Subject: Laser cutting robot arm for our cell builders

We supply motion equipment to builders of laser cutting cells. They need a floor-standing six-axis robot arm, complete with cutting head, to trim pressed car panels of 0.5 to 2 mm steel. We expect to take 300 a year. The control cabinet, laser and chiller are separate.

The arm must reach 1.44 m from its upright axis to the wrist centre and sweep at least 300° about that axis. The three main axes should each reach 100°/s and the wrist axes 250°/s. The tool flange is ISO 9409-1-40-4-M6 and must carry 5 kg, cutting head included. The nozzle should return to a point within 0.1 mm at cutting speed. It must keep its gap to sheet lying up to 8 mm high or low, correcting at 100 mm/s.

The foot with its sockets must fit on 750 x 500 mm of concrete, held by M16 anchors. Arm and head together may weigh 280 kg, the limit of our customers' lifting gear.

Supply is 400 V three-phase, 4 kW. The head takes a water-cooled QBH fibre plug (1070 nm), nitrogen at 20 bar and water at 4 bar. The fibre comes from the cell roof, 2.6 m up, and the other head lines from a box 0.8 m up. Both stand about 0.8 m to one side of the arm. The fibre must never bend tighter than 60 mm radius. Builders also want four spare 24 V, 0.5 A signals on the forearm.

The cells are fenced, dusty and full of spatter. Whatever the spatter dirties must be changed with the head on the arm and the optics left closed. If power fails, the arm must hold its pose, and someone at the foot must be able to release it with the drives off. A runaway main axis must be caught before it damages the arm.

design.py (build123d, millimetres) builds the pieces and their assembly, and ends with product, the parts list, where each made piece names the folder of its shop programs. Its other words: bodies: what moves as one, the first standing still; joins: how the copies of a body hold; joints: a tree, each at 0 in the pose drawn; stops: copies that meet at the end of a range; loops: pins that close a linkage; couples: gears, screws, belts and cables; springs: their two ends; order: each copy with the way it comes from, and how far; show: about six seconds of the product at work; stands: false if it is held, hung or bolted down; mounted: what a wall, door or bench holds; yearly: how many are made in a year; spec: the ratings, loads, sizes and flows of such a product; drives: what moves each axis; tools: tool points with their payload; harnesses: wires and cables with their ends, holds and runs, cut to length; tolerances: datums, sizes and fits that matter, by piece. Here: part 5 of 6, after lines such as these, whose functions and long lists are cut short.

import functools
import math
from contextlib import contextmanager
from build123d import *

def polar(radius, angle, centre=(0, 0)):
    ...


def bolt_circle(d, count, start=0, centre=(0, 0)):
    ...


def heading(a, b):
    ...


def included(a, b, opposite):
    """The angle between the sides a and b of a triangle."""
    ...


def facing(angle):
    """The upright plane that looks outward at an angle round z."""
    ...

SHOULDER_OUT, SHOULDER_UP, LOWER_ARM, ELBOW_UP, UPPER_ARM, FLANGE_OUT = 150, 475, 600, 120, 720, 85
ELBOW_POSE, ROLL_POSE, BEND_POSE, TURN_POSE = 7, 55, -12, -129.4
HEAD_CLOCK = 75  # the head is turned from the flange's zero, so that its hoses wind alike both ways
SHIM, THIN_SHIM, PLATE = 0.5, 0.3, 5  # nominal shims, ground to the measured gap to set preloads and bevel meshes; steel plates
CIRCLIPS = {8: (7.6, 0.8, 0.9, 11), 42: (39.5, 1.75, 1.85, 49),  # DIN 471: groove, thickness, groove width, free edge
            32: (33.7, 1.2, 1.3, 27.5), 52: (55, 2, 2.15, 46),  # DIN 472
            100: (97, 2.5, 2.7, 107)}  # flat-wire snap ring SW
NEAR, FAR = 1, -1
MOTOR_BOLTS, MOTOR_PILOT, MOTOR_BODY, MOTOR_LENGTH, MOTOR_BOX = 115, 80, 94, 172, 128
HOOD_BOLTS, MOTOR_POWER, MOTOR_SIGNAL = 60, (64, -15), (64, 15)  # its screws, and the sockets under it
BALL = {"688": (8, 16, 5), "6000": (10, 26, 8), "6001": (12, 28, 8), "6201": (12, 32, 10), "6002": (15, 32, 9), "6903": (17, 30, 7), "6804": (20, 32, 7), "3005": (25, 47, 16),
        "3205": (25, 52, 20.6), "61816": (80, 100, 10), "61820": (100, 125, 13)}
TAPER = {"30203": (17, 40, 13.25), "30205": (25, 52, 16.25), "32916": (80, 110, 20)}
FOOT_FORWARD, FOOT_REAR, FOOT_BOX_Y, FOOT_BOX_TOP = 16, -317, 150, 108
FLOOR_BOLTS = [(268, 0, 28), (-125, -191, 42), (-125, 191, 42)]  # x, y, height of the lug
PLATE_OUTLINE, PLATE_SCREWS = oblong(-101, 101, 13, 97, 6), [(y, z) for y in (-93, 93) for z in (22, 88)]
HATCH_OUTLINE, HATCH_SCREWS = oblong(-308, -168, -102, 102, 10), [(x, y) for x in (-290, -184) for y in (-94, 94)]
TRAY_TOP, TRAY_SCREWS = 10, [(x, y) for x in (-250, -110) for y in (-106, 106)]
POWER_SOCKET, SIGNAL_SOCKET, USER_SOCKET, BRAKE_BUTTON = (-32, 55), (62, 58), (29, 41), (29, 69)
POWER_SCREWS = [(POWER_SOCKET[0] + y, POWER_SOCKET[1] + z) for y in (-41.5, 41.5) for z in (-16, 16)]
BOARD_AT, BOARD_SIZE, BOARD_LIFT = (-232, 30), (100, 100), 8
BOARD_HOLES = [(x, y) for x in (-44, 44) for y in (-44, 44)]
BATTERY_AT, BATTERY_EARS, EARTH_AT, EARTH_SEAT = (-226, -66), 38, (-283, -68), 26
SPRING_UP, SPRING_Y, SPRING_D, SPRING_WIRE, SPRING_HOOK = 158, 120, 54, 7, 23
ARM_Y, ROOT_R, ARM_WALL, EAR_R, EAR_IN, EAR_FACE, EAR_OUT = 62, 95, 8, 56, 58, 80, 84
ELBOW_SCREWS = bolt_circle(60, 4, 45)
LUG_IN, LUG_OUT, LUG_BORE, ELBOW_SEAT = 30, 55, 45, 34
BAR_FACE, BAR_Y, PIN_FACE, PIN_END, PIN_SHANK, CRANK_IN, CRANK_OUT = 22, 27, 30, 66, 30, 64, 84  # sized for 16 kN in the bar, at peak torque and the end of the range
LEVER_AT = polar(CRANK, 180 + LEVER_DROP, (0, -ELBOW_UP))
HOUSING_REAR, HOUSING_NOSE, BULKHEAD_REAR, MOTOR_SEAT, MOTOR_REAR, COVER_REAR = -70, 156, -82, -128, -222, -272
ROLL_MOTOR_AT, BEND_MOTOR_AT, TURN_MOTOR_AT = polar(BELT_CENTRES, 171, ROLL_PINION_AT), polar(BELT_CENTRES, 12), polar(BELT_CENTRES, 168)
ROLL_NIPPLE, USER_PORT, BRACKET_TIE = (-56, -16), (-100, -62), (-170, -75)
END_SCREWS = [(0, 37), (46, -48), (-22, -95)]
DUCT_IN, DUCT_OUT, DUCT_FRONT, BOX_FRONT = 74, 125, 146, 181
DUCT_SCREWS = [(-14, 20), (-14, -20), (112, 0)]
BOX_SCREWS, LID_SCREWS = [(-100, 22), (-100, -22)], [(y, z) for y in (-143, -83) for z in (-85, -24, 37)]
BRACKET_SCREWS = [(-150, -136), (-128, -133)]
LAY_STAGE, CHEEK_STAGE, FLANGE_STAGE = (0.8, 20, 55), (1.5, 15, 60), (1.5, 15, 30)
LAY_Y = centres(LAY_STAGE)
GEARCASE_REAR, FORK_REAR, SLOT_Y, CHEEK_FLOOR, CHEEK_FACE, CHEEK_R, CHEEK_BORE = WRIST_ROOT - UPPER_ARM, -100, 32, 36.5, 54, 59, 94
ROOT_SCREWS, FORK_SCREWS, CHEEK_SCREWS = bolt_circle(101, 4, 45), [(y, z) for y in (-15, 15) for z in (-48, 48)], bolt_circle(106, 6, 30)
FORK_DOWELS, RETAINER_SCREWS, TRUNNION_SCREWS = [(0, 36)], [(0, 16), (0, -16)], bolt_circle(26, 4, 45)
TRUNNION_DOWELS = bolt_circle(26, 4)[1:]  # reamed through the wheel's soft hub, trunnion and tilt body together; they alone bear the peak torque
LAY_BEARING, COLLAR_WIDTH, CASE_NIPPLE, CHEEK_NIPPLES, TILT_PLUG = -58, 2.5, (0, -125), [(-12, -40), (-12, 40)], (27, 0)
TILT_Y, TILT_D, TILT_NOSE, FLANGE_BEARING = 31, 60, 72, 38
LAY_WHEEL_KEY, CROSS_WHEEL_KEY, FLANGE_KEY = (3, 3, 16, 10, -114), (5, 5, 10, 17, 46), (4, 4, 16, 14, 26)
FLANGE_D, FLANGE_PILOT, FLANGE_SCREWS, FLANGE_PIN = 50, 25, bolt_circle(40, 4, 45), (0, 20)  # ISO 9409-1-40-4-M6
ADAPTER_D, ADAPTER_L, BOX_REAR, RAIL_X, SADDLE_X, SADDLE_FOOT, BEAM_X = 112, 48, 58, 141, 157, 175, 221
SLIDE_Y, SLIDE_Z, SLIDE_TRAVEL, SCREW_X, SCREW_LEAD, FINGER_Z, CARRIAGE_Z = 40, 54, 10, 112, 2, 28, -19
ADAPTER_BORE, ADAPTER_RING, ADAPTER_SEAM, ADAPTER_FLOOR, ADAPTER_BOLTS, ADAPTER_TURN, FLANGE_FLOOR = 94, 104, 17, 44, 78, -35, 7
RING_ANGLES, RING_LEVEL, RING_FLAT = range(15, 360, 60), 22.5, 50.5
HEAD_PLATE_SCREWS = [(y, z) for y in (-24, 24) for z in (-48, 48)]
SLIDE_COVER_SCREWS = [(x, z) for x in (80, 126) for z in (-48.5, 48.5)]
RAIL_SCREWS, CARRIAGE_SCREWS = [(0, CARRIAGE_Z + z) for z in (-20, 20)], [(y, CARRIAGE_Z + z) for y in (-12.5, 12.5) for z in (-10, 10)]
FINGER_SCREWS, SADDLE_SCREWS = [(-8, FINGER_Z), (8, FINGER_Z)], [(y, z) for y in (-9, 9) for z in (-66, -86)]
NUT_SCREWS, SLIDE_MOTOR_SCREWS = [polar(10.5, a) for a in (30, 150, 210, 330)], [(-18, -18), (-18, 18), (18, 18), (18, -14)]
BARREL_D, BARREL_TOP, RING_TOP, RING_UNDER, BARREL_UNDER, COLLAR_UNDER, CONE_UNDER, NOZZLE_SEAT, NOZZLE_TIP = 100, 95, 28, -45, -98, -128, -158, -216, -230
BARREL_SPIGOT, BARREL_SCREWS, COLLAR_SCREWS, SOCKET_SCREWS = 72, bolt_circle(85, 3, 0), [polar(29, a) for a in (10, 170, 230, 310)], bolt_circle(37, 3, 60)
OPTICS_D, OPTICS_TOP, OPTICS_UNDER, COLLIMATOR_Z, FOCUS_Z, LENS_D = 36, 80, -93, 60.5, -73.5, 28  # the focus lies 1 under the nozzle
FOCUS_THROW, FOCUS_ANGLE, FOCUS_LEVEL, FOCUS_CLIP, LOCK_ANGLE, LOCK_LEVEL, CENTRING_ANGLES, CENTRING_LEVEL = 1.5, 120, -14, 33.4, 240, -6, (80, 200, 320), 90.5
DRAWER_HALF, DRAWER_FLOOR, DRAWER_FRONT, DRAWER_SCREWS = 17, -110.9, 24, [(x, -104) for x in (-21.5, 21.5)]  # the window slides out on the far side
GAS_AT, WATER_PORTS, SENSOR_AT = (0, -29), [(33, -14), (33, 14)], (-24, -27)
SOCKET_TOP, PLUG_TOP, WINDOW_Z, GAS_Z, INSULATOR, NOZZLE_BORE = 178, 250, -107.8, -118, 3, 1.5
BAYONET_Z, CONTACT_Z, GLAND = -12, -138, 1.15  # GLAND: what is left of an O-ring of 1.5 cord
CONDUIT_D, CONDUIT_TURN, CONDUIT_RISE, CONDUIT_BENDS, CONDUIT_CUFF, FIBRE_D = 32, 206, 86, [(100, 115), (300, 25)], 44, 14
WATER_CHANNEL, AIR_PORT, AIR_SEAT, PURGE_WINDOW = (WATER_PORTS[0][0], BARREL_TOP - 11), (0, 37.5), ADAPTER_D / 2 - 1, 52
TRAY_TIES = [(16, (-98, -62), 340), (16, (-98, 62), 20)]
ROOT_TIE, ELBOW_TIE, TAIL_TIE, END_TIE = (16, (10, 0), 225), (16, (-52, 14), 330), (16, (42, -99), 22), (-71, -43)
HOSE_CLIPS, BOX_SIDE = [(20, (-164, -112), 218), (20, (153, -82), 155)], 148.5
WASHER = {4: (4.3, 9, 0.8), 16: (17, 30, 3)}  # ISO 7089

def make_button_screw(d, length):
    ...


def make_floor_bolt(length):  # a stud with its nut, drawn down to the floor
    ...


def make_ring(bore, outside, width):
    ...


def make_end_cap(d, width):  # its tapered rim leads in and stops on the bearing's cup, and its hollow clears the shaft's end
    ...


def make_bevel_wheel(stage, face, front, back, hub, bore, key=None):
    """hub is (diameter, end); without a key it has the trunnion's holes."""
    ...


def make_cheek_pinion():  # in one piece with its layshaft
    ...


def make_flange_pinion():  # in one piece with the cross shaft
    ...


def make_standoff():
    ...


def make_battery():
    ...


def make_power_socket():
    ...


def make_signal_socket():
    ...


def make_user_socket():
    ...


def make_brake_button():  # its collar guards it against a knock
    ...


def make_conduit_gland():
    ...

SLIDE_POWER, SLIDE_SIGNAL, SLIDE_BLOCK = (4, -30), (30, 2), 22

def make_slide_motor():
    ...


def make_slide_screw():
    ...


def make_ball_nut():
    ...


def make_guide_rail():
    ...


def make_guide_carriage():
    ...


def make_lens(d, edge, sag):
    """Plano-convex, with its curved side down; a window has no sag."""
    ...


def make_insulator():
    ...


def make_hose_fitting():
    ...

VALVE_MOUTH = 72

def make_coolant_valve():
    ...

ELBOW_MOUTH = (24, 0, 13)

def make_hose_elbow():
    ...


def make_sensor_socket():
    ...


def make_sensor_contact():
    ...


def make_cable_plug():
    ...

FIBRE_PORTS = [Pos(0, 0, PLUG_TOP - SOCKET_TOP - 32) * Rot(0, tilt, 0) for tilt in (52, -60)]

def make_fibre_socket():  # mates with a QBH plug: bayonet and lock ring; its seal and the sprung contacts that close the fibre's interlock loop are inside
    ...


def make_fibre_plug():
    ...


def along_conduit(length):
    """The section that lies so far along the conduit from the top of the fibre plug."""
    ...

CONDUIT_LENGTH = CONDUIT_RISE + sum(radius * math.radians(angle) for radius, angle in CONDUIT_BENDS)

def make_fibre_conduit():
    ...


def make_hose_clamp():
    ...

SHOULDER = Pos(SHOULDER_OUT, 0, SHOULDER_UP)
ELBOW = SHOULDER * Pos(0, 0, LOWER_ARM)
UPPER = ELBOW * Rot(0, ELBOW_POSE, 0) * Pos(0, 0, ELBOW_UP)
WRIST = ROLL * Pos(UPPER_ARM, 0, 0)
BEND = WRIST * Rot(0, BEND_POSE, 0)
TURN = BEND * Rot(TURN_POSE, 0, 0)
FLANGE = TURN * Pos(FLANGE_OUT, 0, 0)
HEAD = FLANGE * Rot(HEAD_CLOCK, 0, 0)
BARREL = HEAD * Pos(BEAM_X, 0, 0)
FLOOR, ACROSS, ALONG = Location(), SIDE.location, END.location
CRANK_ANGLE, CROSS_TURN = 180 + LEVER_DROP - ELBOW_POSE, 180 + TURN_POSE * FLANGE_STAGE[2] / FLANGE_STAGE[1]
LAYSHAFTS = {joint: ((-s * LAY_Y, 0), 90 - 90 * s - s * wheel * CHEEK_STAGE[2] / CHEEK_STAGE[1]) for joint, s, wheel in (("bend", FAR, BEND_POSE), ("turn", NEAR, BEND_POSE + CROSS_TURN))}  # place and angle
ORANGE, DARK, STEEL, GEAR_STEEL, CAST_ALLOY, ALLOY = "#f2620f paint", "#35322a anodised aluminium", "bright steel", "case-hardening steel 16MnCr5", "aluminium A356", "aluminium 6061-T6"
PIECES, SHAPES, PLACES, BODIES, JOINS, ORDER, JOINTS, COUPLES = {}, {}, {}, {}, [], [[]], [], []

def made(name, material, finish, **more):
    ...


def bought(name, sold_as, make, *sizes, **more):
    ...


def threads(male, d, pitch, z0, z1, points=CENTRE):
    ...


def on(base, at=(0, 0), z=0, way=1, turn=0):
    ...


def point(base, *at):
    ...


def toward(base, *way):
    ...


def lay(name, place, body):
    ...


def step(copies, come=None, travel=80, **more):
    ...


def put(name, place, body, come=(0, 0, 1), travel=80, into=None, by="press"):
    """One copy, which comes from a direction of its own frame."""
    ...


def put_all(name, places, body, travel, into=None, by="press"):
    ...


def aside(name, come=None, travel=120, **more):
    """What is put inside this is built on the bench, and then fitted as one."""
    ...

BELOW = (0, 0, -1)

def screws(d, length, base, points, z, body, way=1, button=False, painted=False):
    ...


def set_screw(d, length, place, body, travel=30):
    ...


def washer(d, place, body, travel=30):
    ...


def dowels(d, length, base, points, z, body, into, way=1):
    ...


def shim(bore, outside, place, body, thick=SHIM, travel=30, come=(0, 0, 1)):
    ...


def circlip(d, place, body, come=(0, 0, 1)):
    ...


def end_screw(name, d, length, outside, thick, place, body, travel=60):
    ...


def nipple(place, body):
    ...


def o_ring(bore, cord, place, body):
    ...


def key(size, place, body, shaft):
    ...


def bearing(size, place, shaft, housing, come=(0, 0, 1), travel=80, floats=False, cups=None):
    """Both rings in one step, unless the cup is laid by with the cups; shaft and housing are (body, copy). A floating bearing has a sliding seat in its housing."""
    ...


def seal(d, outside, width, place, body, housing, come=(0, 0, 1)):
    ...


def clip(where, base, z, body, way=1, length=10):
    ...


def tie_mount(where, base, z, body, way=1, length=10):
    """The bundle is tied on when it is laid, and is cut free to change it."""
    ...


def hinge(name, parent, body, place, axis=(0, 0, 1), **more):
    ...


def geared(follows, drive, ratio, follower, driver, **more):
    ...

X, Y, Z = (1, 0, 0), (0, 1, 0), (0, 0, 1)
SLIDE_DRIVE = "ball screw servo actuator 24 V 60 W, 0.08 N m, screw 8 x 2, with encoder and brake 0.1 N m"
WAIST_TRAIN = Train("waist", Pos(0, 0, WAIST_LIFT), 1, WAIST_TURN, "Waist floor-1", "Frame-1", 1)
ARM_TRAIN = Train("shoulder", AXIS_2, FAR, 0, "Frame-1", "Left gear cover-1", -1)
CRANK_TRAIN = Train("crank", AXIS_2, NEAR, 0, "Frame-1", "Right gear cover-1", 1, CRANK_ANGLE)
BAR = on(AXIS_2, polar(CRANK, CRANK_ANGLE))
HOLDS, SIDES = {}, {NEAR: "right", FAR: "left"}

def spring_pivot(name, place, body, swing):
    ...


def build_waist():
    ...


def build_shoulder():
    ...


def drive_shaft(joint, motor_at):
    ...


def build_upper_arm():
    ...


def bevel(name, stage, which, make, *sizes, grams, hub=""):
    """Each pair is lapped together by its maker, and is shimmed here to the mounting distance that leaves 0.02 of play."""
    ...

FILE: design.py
def build_wrist():
    axial, side, nose = WRIST * ALONG, WRIST * ACROSS, TURN * ALONG
    fork = put(made("Wrist fork", CAST_ALLOY, ORANGE), WRIST, "tube")
    for s in (NEAR, FAR):
        seal(35, 42, 4, on(side, z=s * (CHEEK_FLOOR - 4), way=s), "tube", fork)
    with aside("tilt body", toward(BEND, *X)):
        tilt = put(made("Tilt body", CAST_ALLOY, ORANGE), BEND, "wrist")
        bearing("688", on(BEND * ACROSS, z=-24, way=-1), ("cross shaft", "Flange bevel pinion-1"), ("wrist", tilt))
        wheel = put(bevel("Flange bevel wheel", FLANGE_STAGE, 2, make_bevel_wheel, FLANGE_STAGE, 7.5, 14, 17, (30, FLANGE_BEARING), 14, FLANGE_KEY, grams=140), nose, "head", into="Tool flange-1")
        shim(42, 52, on(nose, z=FLANGE_BEARING - SHIM), "wrist", travel=50)
        bearing("3205", on(nose, z=FLANGE_BEARING), ("head", "Tool flange-1"), ("wrist", tilt))
        shim(42, 52, on(nose, z=FLANGE_BEARING + BALL["3205"][2]), "wrist")  # fills the gap under the circlip
        circlip(52, on(nose, z=FLANGE_BEARING + BALL["3205"][2] + SHIM), "wrist")
        seal(32, 52, 7, on(nose, z=TILT_NOSE - 1, way=-1), "wrist", tilt, BELOW)
        with aside("tool flange", toward(nose)):
            key(FLANGE_KEY, nose, "head", put(made("Tool flange", "alloy steel 42CrMo4", STEEL), nose, "head"))
        end_screw("end screw", 5, 10, 18, 1.5, on(nose, z=14, way=-1), "head")
        set_screw(6, 6, on(BEND, TILT_PLUG, 0.3 - TILT_D / 2, -1), "wrist")
        put(bought("Sealing cap", "rubber-covered end cap 19 x 6", make_ring, 0, 19, 6, material="rubber NBR", finish="black rubber", grams=4), on(nose, z=-21, way=-1), "wrist", into=tilt)
    for joint, (at, turn) in LAYSHAFTS.items():
        body, place = f"{joint} layshaft", on(axial, at, turn=turn)
        with aside(body, toward(axial, *BELOW)):
            shaft = put(bevel("Cheek bevel pinion", CHEEK_STAGE, 1, make_cheek_pinion, grams=92), on(place, way=-1), body)
            shim(12, 18, on(place, z=LAY_BEARING + BALL["6001"][2] + SHIM, way=-1), body, travel=80)
            bearing("6001", on(place, z=LAY_BEARING), (body, shaft), ("tube", fork), BELOW)
            put(made("Layshaft sleeve", "steel C45", STEEL), place, body, BELOW)
            bearing("6201", on(place, z=FORK_REAR), (body, shaft), ("tube", fork), BELOW)
        hinge(body, "tube", body, on(place, z=-75))
    with aside("turn drive shaft", toward(axial, *BELOW)):
        shaft = drive_shaft("turn", TURN_MOTOR_AT)
        put(made("Shaft collar", "steel C45", STEEL), on(axial, z=FORK_REAR - COLLAR_WIDTH), "turn shaft", into=shaft)
        put(made("Bearing retainer", "mild steel S235", "zinc steel"), on(axial, z=FORK_REAR - 2), "tube")
        bearing("688", on(axial, z=FORK_REAR), ("turn shaft", shaft), ("tube", fork))
        put("Shaft collar", on(axial, z=FORK_REAR + BALL["688"][2]), "turn shaft", into=shaft)
        put(bought("Steady sleeve", "PTFE shrink sleeve, 8.7 outside as shrunk, 30 long", make_ring, 7.9, 8.7, 30, material="PTFE", finish="white plastic", grams=1), on(UPPER * ALONG, z=235), "turn shaft", BELOW, 400, shaft)  # shrunk on
    screws(4, 10, axial, RETAINER_SCREWS, FORK_REAR - 2, "tube", -1, True)
    for k, (joint, way) in enumerate((("bend", 1), ("turn", -1))):
        body, place, shaft = f"{joint} layshaft", on(PLACES["Cheek bevel pinion"][k], way=-1), f"Cheek bevel pinion-{k + 1}"
        key(LAY_WHEEL_KEY, place, body, shaft)
        lay_wheel = put(made("Lay wheel", GEAR_STEEL, STEEL), on(place, z=LAY_WHEEL_KEY[4], way=way), body, (0, 0, -way), into=shaft)
        geared(f"{joint} shaft", body, -LAY_STAGE[2] / LAY_STAGE[1], f"{joint.title()} shaft pinion-1", lay_wheel)
    far, cross = on(BEND * ACROSS, way=FAR), on(BEND * ACROSS, turn=-CROSS_TURN)
    trunnion = put(made("Trunnion", "alloy steel 42CrMo4", STEEL), far, "wrist")
    bend_wheel = put(bevel("Bend bevel wheel", CHEEK_STAGE, 2, make_bevel_wheel, CHEEK_STAGE, 10, 10, 16, (38, 18), 17.02, grams=300, hub=", hub left soft with pin holes 4.8 to ream at assembly"), on(far, z=LAY_Y), "wrist")
    screws(5, 25, far, TRUNNION_SCREWS, LAY_Y + 18, "wrist")
    dowels(5, 28, far, TRUNNION_DOWELS, TILT_Y - 11, "wrist", tilt)
    with aside("cross shaft", toward(cross)):
        shaft = put(bevel("Flange bevel pinion", FLANGE_STAGE, 1, make_flange_pinion, grams=100), cross, "cross shaft")
        shim(17, 24, on(cross, z=TILT_Y - 7 - THIN_SHIM), "cross shaft", THIN_SHIM, 50)
        bearing("6903", on(cross, z=TILT_Y - 7), ("cross shaft", shaft), ("wrist", tilt))
        put(made("Cross shaft collar", "alloy steel 42CrMo4", STEEL), cross, "cross shaft", into=shaft)
        shim(17, 24, on(cross, z=LAY_Y + 10 - THIN_SHIM), "cross shaft", THIN_SHIM, 50)
        key(CROSS_WHEEL_KEY, cross, "cross shaft", shaft)
        turn_wheel = put(bevel("Turn bevel wheel", CHEEK_STAGE, 2, make_bevel_wheel, CHEEK_STAGE, 10, 10, 16, (34, 22), 17, CROSS_WHEEL_KEY, grams=320), on(cross, z=LAY_Y), "cross shaft", into=shaft)
    hinge("cross shaft", "wrist", "cross shaft", BEND, Y)
    geared("cross shaft", "turn", FLANGE_STAGE[2] / FLANGE_STAGE[1], shaft, wheel)
    geared("bend layshaft", "bend", CHEEK_STAGE[2] / CHEEK_STAGE[1], "Cheek bevel pinion-1", bend_wheel)
    geared("turn layshaft", "cross shaft", -CHEEK_STAGE[2] / CHEEK_STAGE[1], "Cheek bevel pinion-2", turn_wheel)  # a differential: it follows the sum of cross shaft and bend
    for s, journal in ((FAR, ("wrist", trunnion)), (NEAR, ("cross shaft", shaft))):
        place = on(side, way=s)
        with aside(f"{journal[0]} cap", toward(place)):
            cap = put(made("Cheek cap", ALLOY, ORANGE), place, "tube")
            shim(26, 32, on(place, z=65 + SHIM, way=-1), "tube")  # the far one sets the bend mesh, the near one the preload
            bearing("6002", on(place, z=56), journal, ("tube", cap), BELOW)
        screws(4, 12, place, CHEEK_SCREWS, CHEEK_FACE + 3, "tube", painted=True)
    for p in CHEEK_NIPPLES:
        nipple(on(WRIST, p, 3 - CHEEK_R, -1), "tube")


def build_linkage():
    for s in (NEAR, FAR):
        place = on(ELBOW * ACROSS, way=s)
        with aside(f"{SIDES[s]} elbow shaft", toward(place), 80):
            put(made("Elbow shaft", "steel C45", ORANGE), place, "lower arm")
            shim(25, 35, on(place, z=ELBOW_SEAT + TAPER["30205"][2] + SHIM, way=-1), "lower arm")
        screws(5, 16, place, ELBOW_SCREWS, EAR_FACE + 4, "lower arm", painted=True)
    for s in (NEAR, FAR):  # the bores stay open until both shafts are in, so that an anvil between the lugs backs each cone
        name = bought("Sealing disc", "rubber-covered end cap 45 x 4", make_end_cap, LUG_BORE + 0.2, ELBOW_SEAT - LUG_IN, material="rubber NBR", finish="black rubber", grams=9)
        step([disc := lay(name, on(ELBOW * ACROSS, z=s * LUG_IN, way=s), "upper arm")], path=[[0, s * 15, 0], [150, 0, -20]])
        JOINS.append([disc, "Elbow housing-1", "press"])
    eyes = {"crank": BAR, "upper arm": on(BAR, (0, LOWER_ARM))}
    with aside("parallel bar", path=[[0, 52, 0], [-150, 0, -10]]):
        bar = put(made("Parallel bar", CAST_ALLOY, ORANGE), BAR, "bar")
        for k, (body, eye) in enumerate(eyes.items()):
            for s in (NEAR, FAR):
                bearing("3005", on(eye, z=s * (BAR_FACE - BALL["3005"][2]), way=s), (body, f"Bar pin-{k + 1}"), ("bar", bar))
                if s == NEAR:
                    put(made("Bar sleeve", "steel C45", "blackened steel"), eye, body, BELOW)
    for body, eye in eyes.items():
        end_screw(f"{body} end screw", 8, 20, 31, 4, on(eye, z=-BAR_FACE, way=-1), body, 25)
    for s in (NEAR, FAR):
        spring_pivot(f"{SIDES[s]} upper eye", on(ELBOW * ACROSS, z=s * (EAR_FACE + 9), way=s, turn=90 + 90 * s), "lower arm", 16)
        put(made("Balancing spring", "spring steel", ORANGE), on(SHOULDER, (0, -s * SPRING_Y), SPRING_UP + SPRING_HOOK, turn=90), "lower arm", X, 120)  # stretched and hooked into its two eyes
    side, axial = UPPER * ACROSS, UPPER * ALONG
    put(made("Cable duct", CAST_ALLOY, ORANGE), side, "upper arm")
    screws(5, 50, side, DUCT_SCREWS, DUCT_IN + 42, "upper arm", painted=True)
    put(made("User box", CAST_ALLOY, ORANGE), axial, "upper arm")
    screws(5, 16, axial, BOX_SCREWS, DUCT_FRONT + 5, "upper arm")
    gland = put(bought("Conduit gland", "gland M12x1.5 for corrugated conduit 10", make_conduit_gland, material="PA6", finish="black plastic", grams=4, threads=threads(True, 12, 1.5, 0, -6)), on(axial, USER_PORT, DUCT_FRONT, -1), "upper arm", travel=20)
    HOLDS["gland"] = {"by": gland, "at": point(axial, *USER_PORT, DUCT_FRONT - 10), "along": toward(axial)}
    put(made("Hose bracket", "mild steel S235", ORANGE), on(side, z=PIN_END), "upper arm", travel=20)
    screws(5, 16, side, BRACKET_SCREWS, PIN_END + PLATE, "upper arm", button=True, painted=True)
    screws(8, 20, side, [LEVER_AT], PIN_END + PLATE, "upper arm", painted=True)
    HOLDS["rear hose"] = clip(HOSE_CLIPS[0], side, PIN_END + PLATE, "upper arm", length=8)
    HOLDS["front hose"] = clip(HOSE_CLIPS[1], side, BOX_SIDE, "upper arm")


def fitting(place, body):
    name = bought("Hose fitting", "hose fitting M6 with union nut, 6 mm hose, 25 bar", make_hose_fitting, material="brass", finish="brass", grams=16, threads=threads(True, 6, 1, 0, -5))
    return {"on": put(name, place, body, travel=20), "by": "fitting", "at": point(place, 0, 0, 30), "out": toward(place)}


def optic(name, sold_as, d, edge, sag, place):
    put(bought(name, sold_as, make_lens, d, edge, sag, material="glass", finish="clear", grams=5), place, "barrel")
    put(made("Lens ring", "brass C360", "brass", threads=threads(True, 32, 1, 4, 9)), on(place, z=edge), "barrel")


PORTS = {}

def build_head():
    axial, side, motor = HEAD * ALONG, HEAD * ACROSS, HEAD * Pos(SCREW_X, 0, SLIDE_Z)
    adapter = on(axial, turn=ADAPTER_TURN)
    dowels(6, 12, FLANGE * ALONG, [FLANGE_PIN], -6, "head", "Tool flange-1")
    put(made("Adapter flange", ALLOY, "#8c7442 anodised aluminium"), FLANGE * ALONG, "head")
    screws(6, 16, FLANGE * ALONG, FLANGE_SCREWS, FLANGE_FLOOR, "head")
    with aside("height slide", toward(axial)):
        put(made("Slide frame", ALLOY, DARK), HEAD, "head")
        guide, sold_as = on(axial, (0, CARRIAGE_Z), RAIL_X), "profile rail and carriage miniature 15, standard, 64 long, 4.61 kN"
        step([lay(bought("Guide rail", sold_as, make_guide_rail, material="bearing steel", finish="ground steel", grams=68), guide, "head"),
              lay(bought("Guide carriage", sold_as, make_guide_carriage, material="bearing steel", finish="ground steel", grams=59,
                         threads=threads(False, 3, 0.5, 16, 11.5, [(y, z - CARRIAGE_Z) for y, z in CARRIAGE_SCREWS])), guide, "barrel")], toward(axial))
        for at, s in zip(RAIL_SCREWS, (1, -1)):
            screws(3, 12, axial, [at], RAIL_X + 5.5, "head")
            ORDER[-1][-1]["aside"] = {"Guide carriage-1": [s * SLIDE_TRAVEL * v for v in toward(HEAD)]}
        nut = HEAD * Pos(SCREW_X, 0, FINGER_Z)
        with aside("ball nut", toward(axial)):
            put(made("Nut bracket", ALLOY, "aluminium"), nut, "barrel")
            put(bought("Ball nut", SLIDE_DRIVE, make_ball_nut, material="bearing steel", finish="grey steel", grams=19), on(nut, z=-4), "barrel", BELOW)
            screws(3, 10, nut, NUT_SCREWS, -8, "barrel", -1)
        step([lay(bought("Slide motor", SLIDE_DRIVE, make_slide_motor, material="aluminium and steel", finish="#2a2622 paint", grams=290,
                         threads=threads(True, 12, 1, SLIDE_BLOCK + 14, SLIDE_BLOCK + 5, (SLIDE_POWER, SLIDE_SIGNAL))), motor, "head"),
              lay(bought("Slide screw", SLIDE_DRIVE, make_slide_screw, material="bearing steel", finish=STEEL, grams=105), motor, "slide screw")], toward(motor))
        screws(3, 20, motor, SLIDE_MOTOR_SCREWS, 14, "head")
        put(made("Saddle", ALLOY, DARK), axial, "barrel")
        screws(3, 10, axial, CARRIAGE_SCREWS, SADDLE_X + 6.5, "barrel")
        screws(4, 16, axial, FINGER_SCREWS, SADDLE_X + 6.5, "barrel")
        for s in (NEAR, FAR):
            put(made("Slide cover", "aluminium 5052-H32", "#f2ecd8 paint"), on(side, z=s * (SLIDE_Y + 1) - 1), "head", (0, 0, s))
            screws(3, 8, side, SLIDE_COVER_SCREWS, s * (SLIDE_Y + 2), "head", s, True)
        put(made("Head plate", ALLOY, "#6b5232 anodised aluminium"), axial, "head", BELOW)
        screws(5, 16, axial, HEAD_PLATE_SCREWS, BOX_REAR - 4.5, "head", -1)
        put(made("Tool adapter", ALLOY, "#54462e anodised aluminium"), adapter, "head", BELOW)
        screws(5, 12, axial, bolt_circle(ADAPTER_BOLTS, 4, 45), ADAPTER_FLOOR, "head", -1)
    for angle in RING_ANGLES:
        screws(4, 10, adapter * facing(angle).location, [(0, RING_LEVEL)], RING_FLAT, "head")
    hinge("slide screw", "head", "slide screw", motor)
    geared("slide screw", "height slide", -360 / SCREW_LEAD, "Slide screw-1", "Ball nut-1", unit=True)
    with aside("barrel", toward(axial)):
        put(made("Barrel base", ALLOY, DARK), BARREL, "barrel")
        put(bought("Fixed window", "fused silica window 29.9 x 2, coated for 1070 nm", make_lens, 29.9, 2, 0, material="glass", finish="clear", grams=3), on(BARREL, z=BARREL_UNDER - 0.5), "barrel", into="Barrel base-1", by="glue")  # closes the optics while the drawer is out
        put(made("Barrel ring", ALLOY, "#d8400c anodised aluminium"), BARREL, "barrel")
        screws(4, 50, BARREL, BARREL_SCREWS, BARREL_UNDER + 11, "barrel", -1)
        with aside("collar", toward(BARREL, *BELOW)):
            put(made("Nozzle collar", ALLOY, "black anodised aluminium", threads=threads(False, 26, 1, COLLAR_UNDER, COLLAR_UNDER + 8)), BARREL, "barrel")
            o_ring(6, 1.5, on(BARREL, GAS_AT, BARREL_UNDER - 1.2), "barrel")
            set_screw(4, 4, on(BARREL * ACROSS, (0, GAS_Z), 35.5), "barrel")
        screws(4, 25, BARREL, COLLAR_SCREWS, BARREL_UNDER - 16, "barrel", -1)
        with aside("window", toward(BARREL, *Y)):
            drawer = put(made("Window drawer", ALLOY, "black anodised aluminium"), BARREL, "barrel")
            put(bought("Protective window", "fused silica window 27.9 x 5.5, coated for 1070 nm", make_lens, 27.9, 5.5, 0, material="glass", finish="clear", grams=7), on(BARREL, z=WINDOW_Z), "barrel", BELOW)
            put(bought("Window seal", "spring-energised PTFE face seal 22 x 28 x 3.1, 30 bar", make_ring, 22, LENS_D + 0.04, 3.1, material="PTFE", finish="white plastic", grams=2), on(BARREL, z=DRAWER_FLOOR), "barrel", BELOW, into=drawer)
        screws(3, 10, BARREL * ACROSS, DRAWER_SCREWS, -DRAWER_FRONT - 5, "barrel", -1)
        put(made("Gas pipe", "stainless steel 304", "stainless steel"), on(BARREL, GAS_AT), "barrel", travel=160, into="Barrel top-1", by="glue")
        with aside("optics", toward(BARREL), 200):
            put(made("Optics tube", ALLOY, "black anodised aluminium", threads=threads(False, 32, 1, OPTICS_UNDER, FOCUS_Z - 6) + threads(False, 32, 1, OPTICS_TOP, COLLIMATOR_Z + 6)), BARREL, "barrel")
            optic("Collimating lens", "fused silica lens 28 mm, f 80, coated for 1070 nm", LENS_D, 3, 2.06, on(BARREL, z=COLLIMATOR_Z))
            optic("Focusing lens", "fused silica lens 28 mm, f 155, coated for 1070 nm", LENS_D, 3, 1.04, on(BARREL, z=FOCUS_Z, way=-1))
        focus = on(BARREL * facing(FOCUS_ANGLE).location, (0, FOCUS_LEVEL))
        with aside("focus spindle", toward(focus)):
            dowels(3, 8, focus, [(FOCUS_THROW, 0)], OPTICS_D / 2 + 5.8, "barrel", put(made("Focus spindle", "stainless steel 303", "stainless steel"), focus, "barrel"), -1)
        circlip(8, on(focus, z=FOCUS_CLIP - CIRCLIPS[8][1]), "barrel", Y)
        screws(4, 30, BARREL * facing(LOCK_ANGLE).location, [(0, LOCK_LEVEL)], OPTICS_D / 2 + 29.98, "barrel", button=True)
        put(made("Barrel top", ALLOY, DARK), BARREL, "barrel")
        screws(4, 70, BARREL, BARREL_SCREWS, BARREL_TOP - 5, "barrel")
        set_screw(6, 6, on(BARREL * ACROSS, WATER_CHANNEL, -31, -1), "barrel")
        receiver = put(bought("Fibre socket", "QBH fibre receiver with bayonet, lock ring, dust seal and interlock contacts", make_fibre_socket, material="aluminium and steel", finish="anodised aluminium", grams=110), BARREL, "barrel")
        screws(3, 12, BARREL, SOCKET_SCREWS, BARREL_TOP + 5, "barrel")
        for angle in CENTRING_ANGLES:
            set_screw(4, 12, on(BARREL * facing(angle).location, (0, CENTRING_LEVEL), 21.6), "barrel", 45)
        for name, at in (("gas", GAS_AT), ("water on", WATER_PORTS[0])):
            PORTS[name] = fitting(on(BARREL, at, BARREL_TOP), "barrel")
        valve = bought("Coolant valve", "coolant needle valve M6 with union nut, 6 mm hose", make_coolant_valve, material="brass", finish="nickel", grams=45, threads=threads(True, 6, 1, 0, -5))
        PORTS["water in"] = {"on": put(valve, place := on(BARREL, WATER_PORTS[1], BARREL_TOP, turn=30), "barrel", travel=20), "by": "fitting", "at": point(place, 0, 0, VALVE_MOUTH), "out": toward(place)}
        put(bought("Sensor socket", "M12 socket with capacitive height sensor preamplifier, SMA input, M8x1 stud", make_sensor_socket, material="brass", finish="nickel", grams=18, threads=threads(True, 8, 1, 0, -6) + threads(True, 12, 1, 23, 14)),
            on(BARREL, SENSOR_AT, BARREL_TOP, turn=118), "barrel")
        put(made("Sensor body", ALLOY, "#6b5232 anodised aluminium", threads=threads(True, 26, 1, COLLAR_UNDER + 7, COLLAR_UNDER + 2) + threads(False, 22, 1, CONE_UNDER, CONE_UNDER + 9)), on(BARREL, turn=35), "barrel", BELOW)
        put(bought("Insulator", "ceramic nozzle insulator M22x1 to M16x1", make_insulator, material="ceramic", finish="ivory ceramic", grams=10, threads=threads(True, 22, 1, 7, 0) + threads(False, 16, 1, -INSULATOR, 7)),
            on(BARREL, z=CONE_UNDER), "barrel", BELOW)
        put(made("Sensor cone", "stainless steel 303", "polished stainless steel", threads=threads(True, 16, 1, CONE_UNDER - INSULATOR + 8, CONE_UNDER - INSULATOR + 2) + threads(False, 8, 1, NOZZLE_SEAT, NOZZLE_SEAT + 7)), BARREL, "barrel", BELOW)
        put(bought("Sensor contact", "gas-tight SMA feed-through M6 with sprung pin", make_sensor_contact, material="brass", finish="nickel", grams=6, threads=threads(True, 6, 1, 0, -10)),
            on(PLACES["Sensor body"][0] * ACROSS, (0, CONTACT_Z), -30, -1), "barrel", travel=30)
        put(made("Nozzle", "copper", "copper", threads=threads(True, 8, 1, NOZZLE_SEAT + 6, NOZZLE_SEAT + 2)), BARREL, "barrel", BELOW)
    screws(5, 25, axial, SADDLE_SCREWS, SADDLE_X, "barrel", -1)
    put(bought("Fibre plug", "water-cooled QBH fibre plug", make_fibre_plug, material="stainless steel", finish="stainless steel", grams=230), on(BARREL, z=SOCKET_TOP, turn=30), "barrel", into=receiver, by="clamp")  # the lock ring draws it onto its seat
    ORDER[-1][-1]["turn"] = {"at": point(BARREL), "axis": toward(BARREL), "angle": 60}
    with aside("conduit", toward(BARREL), 40):
        place = on(BARREL, z=PLUG_TOP, turn=CONDUIT_TURN)
        conduit = put(bought("Fibre conduit", "corrugated polyamide conduit 32 with end cuff", make_fibre_conduit, material="PA6", finish="#24200f plastic", grams=90), place, "barrel", into="Fibre plug-1")
        put(bought("Conduit clamp", "worm-drive clamp 25 to 40, band 9", make_hose_clamp, material="stainless steel", finish="stainless steel", grams=12), on(place, z=-10.5), "barrel", BELOW, into=conduit, by="clamp")
        step([band_tie := lay(bought("Cuff tie", "cable tie 4.8 x 200", make_ring, CONDUIT_D - 2, CONDUIT_D + 0.6, 4.8, material="PA66", finish="white plastic", grams=1, flexible=True), place * along_conduit(CONDUIT_LENGTH + 2), "barrel")], in_place="tied")
        JOINS.append([band_tie, conduit, "tie"])
    elbow = bought("Hose elbow", "swivel elbow hose fitting M6 with union nut, 6 mm hose", make_hose_elbow, material="brass", finish="nickel", grams=20, threads=threads(True, 6, 1, 0, -5))
    place = on(adapter * ALONG, AIR_PORT, -AIR_SEAT, -1, 185)
    PORTS["vent"] = {"on": put(elbow, place, "head", travel=20), "by": "fitting", "at": point(place, *ELBOW_MOUTH), "out": toward(place, *X)}
    PORTS["purge"] = fitting(on(adapter * ACROSS, AIR_PORT, AIR_SEAT), "head")
    plug = bought("Cable plug", "M12 cable plug, straight, metal", make_cable_plug, material="brass", finish="nickel", grams=30, threads=threads(False, 12, 1, -9, 0))
    for name, place, body, socket in (("slide power", on(motor, SLIDE_POWER, SLIDE_BLOCK + 14), "head", "Slide motor-1"), ("slide signal", on(motor, SLIDE_SIGNAL, SLIDE_BLOCK + 14), "head", "Slide motor-1"),
                                      ("sensor", on(BARREL, SENSOR_AT, BARREL_TOP + 23), "barrel", "Sensor socket-1")):
        PORTS[name] = {"on": socket, "drawn": put(plug, place, body, travel=20), "by": "M12 8", "at": point(place, 0, 0, 44), "out": toward(place)}


def user_socket(place, body):
    put(bought("User socket", "M12 panel socket, 5 pins, M16x1", make_user_socket, material="brass", finish="nickel", grams=16, threads=threads(True, 16, 1, 0, -7)), place, body)


def build_foot_electrics():
    with aside("board tray", [0, 0, -1]):
        put(made("Board tray", "mild steel S235", "zinc steel"), Pos(0, 0, TRAY_TOP - PLATE), "base")
        board = Pos(*BOARD_AT, TRAY_TOP)
        put_all(bought("Board standoff", "hexagon standoff M3 x 8, male and female", make_standoff, material="brass", finish="nickel", grams=2, threads=threads(True, 3, 0.5, 0, -5) + threads(False, 3, 0.5, BOARD_LIFT, 2)),
                [on(board, p) for p in BOARD_HOLES], "base", 10)
        put(made("Measurement board", "FR4", "green"), on(board, z=BOARD_LIFT), "base")
        screws(3, 6, board, BOARD_HOLES, BOARD_LIFT + 1.6, "base")
        put(bought("Battery", "lithium backup battery 3.6 V 17 Ah in a case with leads, with fuse and protection diode", make_battery, material="plastic", finish="black plastic", grams=130), Pos(*BATTERY_AT, TRAY_TOP), "base")
        screws(4, 8, Pos(*BATTERY_AT, TRAY_TOP), [(s * BATTERY_EARS, 0) for s in (-1, 1)], 3, "base", button=True)
        for name, where in zip(("main tray", "wrist tray"), TRAY_TIES):
            HOLDS[name] = tie_mount(where, FLOOR, TRAY_TOP, "base", length=8)
    screws(5, 12, FLOOR, TRAY_SCREWS, TRAY_TOP - PLATE, "base", -1, True)
    with aside("connector plate", [-1, 0, 0]):
        put(made("Connector plate", "mild steel S235", ORANGE), on(ALONG, z=FOOT_REAR - PLATE), "base")
        put(bought("Power socket", "heavy-duty bulkhead socket size 10, 42 pins and earth, 600 V 10 A", make_power_socket, material="aluminium and plastic", finish="grey paint", grams=190), on(ALONG, POWER_SOCKET, FOOT_REAR - PLATE, -1), "base")
        screws(4, 10, ALONG, POWER_SCREWS, FOOT_REAR - PLATE - 4, "base", -1, True)
        put(bought("Signal socket", "M23 flange socket, 8 pins", make_signal_socket, material="brass", finish="nickel", grams=45), on(ALONG, SIGNAL_SOCKET, FOOT_REAR - PLATE, -1), "base")
        screws(3, 8, ALONG, bolt_circle(32, 4, 45, SIGNAL_SOCKET), FOOT_REAR - PLATE - 3, "base", -1, True)
        user_socket(on(ALONG, USER_SOCKET, FOOT_REAR - PLATE, -1), "base")
        put(bought("Brake button", "guarded push button M16x1, two poles, momentary, 24 V 3 A", make_brake_button, material="stainless steel", finish="stainless steel", grams=18, threads=threads(True, 16, 1, 0, -10)),
            on(ALONG, BRAKE_BUTTON, FOOT_REAR - PLATE, -1), "base")
    screws(5, 12, ALONG, PLATE_SCREWS, FOOT_REAR - PLATE, "base", -1, True)
    put(bought("Earth screw", "ISO7380 M5x12", make_button_screw, 5, 12), on(FLOOR, EARTH_AT, EARTH_SEAT + 0.8), "base", travel=15)


def close_up():
    with aside("user box lid", toward(UPPER, *X)):
        put(made("User box lid", "aluminium 5052-H32", ORANGE), on(UPPER * ALONG, z=BOX_FRONT), "upper arm")
        user_socket(on(UPPER * ALONG, USER_PORT, BOX_FRONT + 3), "upper arm")
    screws(4, 10, UPPER * ALONG, LID_SCREWS, BOX_FRONT + 3, "upper arm", button=True, painted=True)
    put(made("Rear cover", CAST_ALLOY, ORANGE), UPPER * ALONG, "upper arm", BELOW, 130)
    screws(4, 30, UPPER * ALONG, END_SCREWS, MOTOR_REAR - 30.6, "upper arm", -1)
    put(made("Service cover", "mild steel S235", ORANGE), Pos(0, 0, FOOT_BOX_TOP), "base", (-1, 0, 0.2), 140)
    screws(5, 12, FLOOR, HATCH_SCREWS, FOOT_BOX_TOP + 3, "base", button=True)
    for x, y, high in FLOOR_BOLTS:
        washer(16, Pos(x, y, high), "base", 50)
        put(bought("Front anchor" if x > 0 else "Rear anchor", f"concrete anchor bolt 16 mm for a fixture of {high} mm", make_floor_bolt, high + WASHER[16][2], material="steel", finish="blackened steel",
                   threads=threads(True, 16, 2, 10 - high, -high - WASHER[16][2])), Pos(x, y, high + WASHER[16][2]), "base")


build_waist()
build_shoulder()
with aside("upper arm", [0, 0, 1], 200):
    build_upper_arm()
build_linkage()
build_foot_electrics()
close_up()
build_head()


# ---- Wiring ----
# Motor power: six servo drives in the cabinet, 3 x 300 V, 3.5 A (axes 1 to 3, peak 10 A) and 1.6 A (wrist, peak 5 A), through the power socket to each motor.
# Earth: each motor has its own wire, and the foot its own screw. Fuses, and the interlock of the fenced, light-tight cell, are in the cabinet.
# Brakes: 24 V, 0.5 A each, in two chains of three from the cabinet's safety board, whose stop chain cuts drives, brakes and laser.
# The guarded button at the foot feeds both chains from the cabinet's standing 24 V while it is pressed; the arm must be slung first.
# A battery in the cabinet backs that 24 V, and while the drives are off the cabinet shorts the motors' windings.
# The wrist motors' plugs are sealed with silicone once they are mated.
# Motor temperature: the PTCs of each three motors lie in series, in a loop that the cabinet watches.
# Measurement board: 24 V, 0.1 A and the RS-422 link through the signal socket; 3.6 V from the battery; each resolver has three twisted pairs in a screen that is earthed at the board.
# User signals: four cores for 24 V, 0.5 A, and a fifth as their return, 2 A, from the socket at the foot to the one on the user box.
# Head: its own control box gives the slide 24 V, 2 A and reads encoder and gap sensor through the outer bundle, beside gas, coolant and purge air.
LINK_NETS = ("+24V", "GND", "RX+", "RX-", "TX+", "TX-")
SOCKET_BACK = FOOT_REAR - PLATE + 12
CORE_COLOURS = ("white", "brown", "green", "yellow", "grey", "pink", "screen")
MOTOR_LEADS = (("U", "black"), ("V", "brown"), ("W", "grey"), ("PE", "green-yellow"))


def resolver_nets(axis):
    return ["EXC", "EXC_RET", f"SIN{axis}+", f"SIN{axis}-", f"COS{axis}+", f"COS{axis}-", "GND"]


def socket(copy, kind, place, at, out, row=Y, **more):
    return {"on": copy, "by": kind, "at": point(place, *at), "out": toward(place, *out), "row": toward(place, *row), **more}


def loose(place, at, along):
    return {"at": point(place, *at), "along": toward(place, *along)}


def led(place, *points):
    return [point(place, *p) for p in points]


def covered(cover, *via):
    return {"via": list(via), "cover": cover}


def motor_harness(name, axes, size, amps, side, ref, ends, holds, runs, cables=(), tails=()):
    """Power, brake, temperature and resolver lines of three axes. The housings in the foot go on after threading."""
    ends = {"power": socket("Power socket-1", "Mini-Fit 2x9", FLOOR, (SOCKET_BACK, POWER_SOCKET[0], POWER_SOCKET[1] + 8 * side), X, keyed="coding ribs", fitted_in_place=True),
            "button": socket("Brake button-1", "solder", FLOOR, (SOCKET_BACK + 12, BRAKE_BUTTON[0], BRAKE_BUTTON[1] + 3 * side), X, pitch=5),
            "board": {"board": "Measurement board-1", "ref": ref, "fitted_in_place": True}, **ends}
    motors, chain = [f"motor {axis}" for axis in axes], axes[0]
    wires = [[f"{net}{axis}", f"power.{4 * k + pin}", f"motor {axis}.{pin}", f"{size} mm2 flex 600 V {colour}", amps * (net != "PE")]
             for k, axis in enumerate(axes) for pin, (net, colour) in enumerate(MOTOR_LEADS, 1)]
    for net, source, pin, colour in (("BRAKE", 13, 5, "red"), ("RETURN", 14, 6, "blue")):
        pins = [f"power.{source}", *(f"{motor}.{pin}" for motor in motors)]
        wires += [[f"{net}{chain}", a, b, f"0.34 mm2 flex 600 V {colour}", 0.5 * (3 - k)] for k, (a, b) in enumerate(zip(pins, pins[1:]))]
    pins = ["power.15", *(f"{motor}.{pin}" for motor in motors for pin in (7, 8)), "power.16"]
    wires += [[f"PTC{chain}{link}", a, b, "0.25 mm2 flex 600 V white", 0.01] for link, a, b in zip("ABCD", pins[::2], pins[1::2])]
    wires += [[f"RELEASE{chain}", "power.17", "button.1", "0.34 mm2 flex 600 V violet", 1.5], [f"BRAKE{chain}", "power.13", "button.2", "0.34 mm2 flex 600 V red", 1.5]]
    resolvers = [{"kind": "6x0.14 screened twisted-pair robot cable", "d": 5, "from": "board", "to": f"resolver {axis}",
                  "cores": [[net, str(7 * k + pin), str(pin), CORE_COLOURS[pin - 1], 0.02] for pin, net in enumerate(resolver_nets(axis), 1)]} for k, axis in enumerate(axes)]
    return {"name": name, "after": "@connector plate", "ends": ends, "holds": {hold: HOLDS[hold] for hold in holds}, "wires": [*wires, *tails], "cables": [*resolvers, *cables],
            "runs": [["power", 95, [-262, 0, 66 + 6 * side], "button"], *runs]}


MAIN_ENDS = {f"{end} {axis}": socket(train.hood, kind, train.hood_place, (*at, MOTOR_BOX - 12), BELOW)
             for axis, train in enumerate((WAIST_TRAIN, ARM_TRAIN, CRANK_TRAIN), 1) for end, kind, at in (("motor", "M17 8", MOTOR_POWER), ("resolver", "M12 8", MOTOR_SIGNAL))}
WRIST_ENDS = {f"{end} {k + 4}": socket(f"Wrist motor-{k + 1}", kind, place, (0, y, MOTOR_SEAT - MOTOR_REAR + 19), X, keyed="lead lengths")
              for k, place in enumerate(PLACES["Wrist motor"]) for end, kind, y in (("motor", "Mini-Fit 2x4", -8), ("resolver", "Micro-Fit 2x4", 9))}
USER_ENDS = {end: socket(f"User socket-{k + 1}", "solder", place, (0, 0, -7), BELOW, pitch=1.6) for k, (end, place) in enumerate(zip(("user in", "user out"), PLACES["User socket"]))}
USER_ENDS["jacket"] = {"by": "strip", "body": "upper arm", **loose(UPPER * ALONG, (*USER_PORT, DUCT_FRONT + 8), Z)}
USER_CORES = [(f"USER{pin}", str(pin), colour, 2 if pin == 5 else 0.5) for pin, colour in enumerate(CORE_COLOURS[:5], 1)]  # the fifth is the return of the others
HOLDS["end"] = {"tie": "Motor end plate-1", **loose(UPPER, (MOTOR_REAR - PLATE - 8.5, *END_TIE), (0, 0, 1))}
HOLDS["bracket"] = {"tie": "Hose bracket-1", **loose(UPPER * ACROSS, (BRACKET_TIE[0], BRACKET_TIE[1] + 6, PIN_END + PLATE + 7), (1, 0.3, 0.15))}
PORTS["water back"], PORTS["water out"] = (socket("Fibre plug-1", "fitting", PLACES["Fibre plug"][0] * port, (0, 0, 32), Z) for port in FIBRE_PORTS)
CONDUIT = PLACES["Fibre conduit"][0]
HEAD_LINES = [("orange PU hose", 6, "purge", 0), ("black 6x0.25 screened robot cable", 6, "slide power", 2), ("red PU hose", 6, "water out", 0), ("black 4x0.14 screened robot cable", 5, "sensor", 0.05),
              ("blue PU hose", 6, "water in", 0), ("black 8x0.14 screened robot cable", 6, "slide signal", 0.2), ("orange PA12 hose", 6, "gas", 0), ("yellow PU hose", 6, "vent", 0)]
# At the waist each harness lies unbraided in half a turn round the axis, which winds up and down with the frame
HARNESSES = [
    motor_harness("Main axes", (1, 2, 3), 0.75, 3.5, -1, "J2", MAIN_ENDS, ("main tray", "frame", "right", "left"), [
        covered("ties", "power", 210, "main tray"), ["board", 116, "main tray"],
        ["main tray", 700, [0, -98, 20], [85, -100, 20], [140, -56, 22], [108, -14, 26], [32, -12, 46], [-6, -10, 130], [-10, -8, 240], [-45, -12, 276], "frame"],
        covered("braid", "frame", 105, [-104, -52, 262], "right"), covered("braid", "frame", 173, [-170, -15, 262], "left"),
        covered("braid", "right", 200, [-22, -130, 262], [15, -195, 276], "motor 3"), ["right", 235, [-20, -150, 256], [40, -215, 264], "resolver 3"],
        covered("braid", "left", 130, [-190, 112, 272], "motor 1"), ["left", 110, [-194, 98, 288], "resolver 1"],
        covered("braid", "left", 400, [-175, 165, 250], [-70, 192, 250], [25, 200, 262], "motor 2"), ["left", 385, [-180, 175, 268], [-30, 215, 275], "resolver 2"]]),
    motor_harness("Wrist axes", (4, 5, 6), 0.5, 1.6, 1, "J3", {**WRIST_ENDS, **USER_ENDS}, ("wrist tray", "arm", "root", "elbow", "tail", "end", "bracket", "gland"), [
        covered("ties", "power", 234, "wrist tray"), ["board", 76, "wrist tray"], ["user in", 228, [-240, 40, 48], "wrist tray"],
        ["wrist tray", 665, [0, 98, 20], [85, 100, 20], [140, 56, 22], [108, 14, 26], [38, 12, 46], [6, 10, 130], [8, 18, 235], "arm"],
        covered("braid", "arm", 265, [22, 50, 380], [95, 46, 428], "root"),  # the loop that the shoulder needs
        covered("braid", "root", 715, [198, 40, 560], [180, 28, 700], [176, 0, 950], [155, -8, 1055], "elbow"),
        covered("sleeve", "elbow", 237, *led(UPPER, (-120, 56, -118), (-195, 80, -96)), "tail", 170, *led(UPPER, (-235, -20, -119), (-233, -64, -100)), "end"),
        *(["end", length, end] for end, length in zip(WRIST_ENDS, (62, 105, 138, 153, 55, 49))),
        covered("conduit 10", "tail", 262, *led(UPPER, (-252, -25, -130), (-240, -84, -108)), "bracket", 325, *led(UPPER, (-111, -100, -54), (-50, -104, -58), (10, -100, -62)), "gland"),
        ["gland", 18, "jacket", 72, *led(UPPER, (164, -104, -36)), "user out"]],
        [{"kind": "5x0.25 screened robot cable", "d": 5.2, "from": "user in", "to": "jacket", "cores": [[net, pin, pin, colour, amps] for net, pin, colour, amps in USER_CORES]}],
        [[net, f"jacket.{pin}", f"user out.{pin}", f"0.25 mm2 flex {colour}", amps] for net, pin, colour, amps in USER_CORES]),
    {"name": "Link", "after": "@connector plate",
     "ends": {"socket": socket("Signal socket-1", "solder", FLOOR, (SOCKET_BACK - 4, *SIGNAL_SOCKET), X, pitch=2.5), "board": {"board": "Measurement board-1", "ref": "J1"}},
     "runs": [covered("twisted", "socket", 62, "board")], "wires": [[net, f"socket.{pin}", f"board.{pin}", f"AWG24 {CORE_COLOURS[pin - 1]}", 0.1] for pin, net in enumerate(LINK_NETS, 1)]},
    {"name": "Battery lead", "after": "Battery-1",
     "ends": {"cell": socket("Battery-1", "lead", Pos(*BATTERY_AT, TRAY_TOP), (-20, 18, 28), Y, X), "board": {"board": "Measurement board-1", "ref": "J4"}},
     "runs": [["cell", 60, "board"]], "wires": [["VBAT", "cell.1", "board.1", "AWG24 red", 0.01], ["GND", "cell.2", "board.2", "AWG24 black", 0.01]]},
    {"name": "Earth lead", "after": "@connector plate",
     "ends": {"socket": socket("Power socket-1", "ferrule", FLOOR, (SOCKET_BACK, POWER_SOCKET[0] - 28, POWER_SOCKET[1]), X), "foot": socket("Earth screw-1", "ring M5", FLOOR, (*EARTH_AT, EARTH_SEAT), (0, -1, 0), Z)},
     "runs": [["socket", 125, [-282, -85, 58], [-283, -115, 42], "foot"]], "wires": [["PE", "socket.1", "foot.1", "2.5 mm2 green-yellow"]]},
    {"name": "Sensor lead",  # up the far side of the barrel
     "ends": {"cone": socket("Sensor contact-1", "SMA", PLACES["Sensor contact"][0], (0, 0, 11), Z), "amplifier": socket("Sensor socket-1", "SMA", PLACES["Sensor socket"][0], (14, 0, 10), X)},
     "holds": {name: {"by": "glue", "on": f"Barrel {name}-1", **loose(BARREL, (*polar(BARREL_D / 2 + 1.6, 136), z), Z)} for name, z in (("base", -70), ("top", 55))},
     "runs": [["cone", 85, "base", 126, "top", 90, "amplifier"]], "cables": [{"kind": "coax RG178", "d": 1.8, "from": "cone", "to": "amplifier"}]},
    {"name": "Head services",  # the far end rises from the floor to the head's control box
     "ends": {"cell": {"by": "open", "body": "base", "at": [-320, -780, 760], "out": [0.2, 0.15, -1]}, **{end: PORTS[end] for _, _, end, _ in HEAD_LINES}},
     "holds": {"rear hose": HOLDS["rear hose"], "front hose": HOLDS["front hose"], "fan": loose(HEAD, (82, -70, 180), (0.68, 0.1, 0.72))},
     "runs": [covered("ties", "cell", 2200, [-240, -710, 300], [-150, -590, 60], [-100, -450, 30], [-70, -290, 110], [-50, -200, 440], [-25, -150, 675], [-35, -110, 910], [-50, -90, 1040], "rear hose"),
              covered("ties", "rear hose", 346, [55, -92, 1128], [150, -130, 1132], [235, -156, 1120], "front hose"),
              covered("ties", "front hose", 1105, [475, -160, 995], [565, -125, 1000], [635, -125, 925], [625, -85, 1025], [675, -175, 960], [795, -135, 1045], [1035, -185, 1280], "fan"),
              # each air hose takes up its spare length in one turn
              ["front hose", 1110, [420, -140, 1005], [615, -65, 1030], [620, -50, 1005], [710, -125, 975], [770, -50, 1040], [710, -120, 1090], [735, -65, 990], [805, -85, 1005], [935, -115, 1040], "purge"],
              ["front hose", 1150, [415, -140, 1020], [605, -65, 990], [630, -75, 975], [730, -95, 950], [810, -25, 1025], [680, -90, 1080], [720, -35, 920], [825, -65, 930], [935, -100, 1035], "vent"],
              ["fan", 104, *led(HEAD, (110, -55, 194)), "slide power"], ["fan", 142, *led(HEAD, (125, -35, 200)), "slide signal"], ["fan", 168, *led(HEAD, (160, -48, 222)), "sensor"],
              ["fan", 216, *led(HEAD, (160, -58, 220), (215, -33, 180)), "gas"], ["fan", 258, *led(HEAD, (150, -10, 212), (232, 24, 200)), "water in"], ["fan", 156, *led(HEAD, (140, -52, 238)), "water out"]],
     "cables": [{"kind": kind, "d": d, "from": "cell", "to": end, **({"amps": amps} if amps else {})} for kind, d, end, amps in HEAD_LINES]},
    {"name": "Coolant loop", "ends": {"barrel": PORTS["water on"], "plug": PORTS["water back"]},
     "holds": {"tie": {"tie": "Fibre conduit-1", **loose(BARREL, (7, -18, 290), Z)}},
     "runs": [["barrel", 168, "tie", 215, *led(BARREL, (12, -14, 340), (42, 6, 350), (64, 22, 300)), "plug"]], "cables": [{"kind": "blue PU hose", "d": 6, "from": "barrel", "to": "plug"}]},
    {"name": "Laser fibre",  # a 6 mm fibre cable lies loose in its yellow guard hose, and twists in it; the far end rises to the cell's roof
     "ends": {"head": socket("Fibre plug-1", "mould", CONDUIT, (0, 0, 0), Z), "laser": {"by": "open", "body": "base", "at": [-130, -780, 2615], "out": [0.1, 0.05, -1]}},
     "holds": {"cuff": {"by": "Fibre conduit-1", **loose(CONDUIT * along_conduit(CONDUIT_LENGTH), (0, 0, CONDUIT_CUFF - 6), Z)}},
     "runs": [covered("yellow conduit 10", "head", round(CONDUIT_LENGTH + CONDUIT_CUFF - 6), *(point(CONDUIT * along_conduit(at)) for at in range(60, 420, 60)), "cuff"),
              covered("yellow conduit 10", "cuff", 3800, [885, -145, 1110], [980, -90, 835], [830, -185, 565], [550, -355, 355], [310, -505, 390], [170, -590, 620], [85, -645, 890], [25, -680, 1170], [-55, -730, 1740], "laser")],
     "cables": [{"kind": "yellow armoured robot fibre, torsion-rated", "d": 6, "from": "laser", "to": "head"}]},
]


def nozzle_at(x, y, z, slide=0):
    """The joint values at which the nozzle points straight down at a place."""
    out, up, forearm = math.hypot(x, y) - FLANGE_OUT - BEAM_X - SHOULDER_OUT, z - NOZZLE_TIP - SHOULDER_UP, math.hypot(UPPER_ARM, ELBOW_UP)
    shoulder = 90 - heading((0, 0), (out, up)) - included(LOWER_ARM, math.hypot(out, up), forearm)
    elbow = 90 + heading((0, 0), (UPPER_ARM, ELBOW_UP)) - included(LOWER_ARM, forearm, math.hypot(out, up))
    pose = {"waist": heading((0, 0), (x, y)), "shoulder": shoulder, "elbow": elbow - ELBOW_POSE, "roll": -ROLL_POSE, "bend": -shoulder - elbow - BEND_POSE, "turn": -TURN_POSE - HEAD_CLOCK, "height slide": slide}
    lean = 90 - heading((0, SPRING_UP), polar(LOWER_ARM, 90 - shoulder))
    pose.update({f"{side} {end} eye": swing for side in SIDES.values() for end, swing in (("lower", lean), ("upper", lean - shoulder))})
    return {joint: round(value, 1) for joint, value in pose.items()}


CUT_Z, WINDOW = 620, [(1050, 450), (1300, 450), (1300, 100), (1300, -250), (1050, -250), (1050, 100), (1050, 450)]
SHOW = [{"move": nozzle_at(*WINDOW[0], CUT_Z, SLIDE_TRAVEL - 1), "seconds": 1.2}, {"move": {"height slide": -5}, "seconds": 0.3},
        *({"move": nozzle_at(*p, CUT_Z, -5), "seconds": 0.55, "steady": True} for p in WINDOW[1:]),
        {"move": {"height slide": SLIDE_TRAVEL - 1}, "seconds": 0.2}, {"move": dict.fromkeys(nozzle_at(*WINDOW[0], CUT_Z), 0), "seconds": 1.2}]

if __name__ == "__main__":
    assembly = Compound(children=[
        *[place * SHAPES["Foot"]() for place in PLACES["Foot"]],  # Foot
        *[place * SHAPES["Stop bush"]() for place in PLACES["Stop bush"]],  # Stop bush
        *[place * SHAPES["Stop pin"]() for place in PLACES["Stop pin"]],  # Stop pin
        *[place * SHAPES["Waist floor"]() for place in PLACES["Waist floor"]],  # Waist floor
        *[place * SHAPES["Grease nipple"]() for place in PLACES["Grease nipple"]],  # Grease nipple
        *[place * SHAPES["Oil plug"]() for place in PLACES["Oil plug"]],  # Oil plug
        *[place * SHAPES["Waist bearing outer ring"]() for place in PLACES["Waist bearing outer ring"]],  # Waist bearing outer ring
        *[place * SHAPES["Waist bearing inner ring"]() for place in PLACES["Waist bearing inner ring"]],  # Waist bearing inner ring
        *[place * SHAPES["Cap screw M8x30"]() for place in PLACES["Cap screw M8x30"]],  # Cap screw M8x30
        *[place * SHAPES["Dowel 8x30"]() for place in PLACES["Dowel 8x30"]],  # Dowel 8x30
        *[place * SHAPES["Stop dog"]() for place in PLACES["Stop dog"]],  # Stop dog
        *[place * SHAPES["Cap screw M6x16"]() for place in PLACES["Cap screw M6x16"]],  # Cap screw M6x16
        *[place * SHAPES["Shaft seal 160x190"]() for place in PLACES["Shaft seal 160x190"]],  # Shaft seal 160x190
        *[place * SHAPES["Waist post"]() for place in PLACES["Waist post"]],  # Waist post
        *[place * SHAPES["Key 12x8x28"]() for place in PLACES["Key 12x8x28"]],  # Key 12x8x28
        *[place * SHAPES["Output wheel"]() for place in PLACES["Output wheel"]],  # Output wheel
        *[place * SHAPES["Mesh spring"]() for place in PLACES["Mesh spring"]],  # Mesh spring
        *[place * SHAPES["Output wheel half"]() for place in PLACES["Output wheel half"]],  # Output wheel half
        *[place * SHAPES["Shaft circlip 100"]() for place in PLACES["Shaft circlip 100"]],  # Shaft circlip 100
        *[place * SHAPES["Second shaft"]() for place in PLACES["Second shaft"]],  # Second shaft
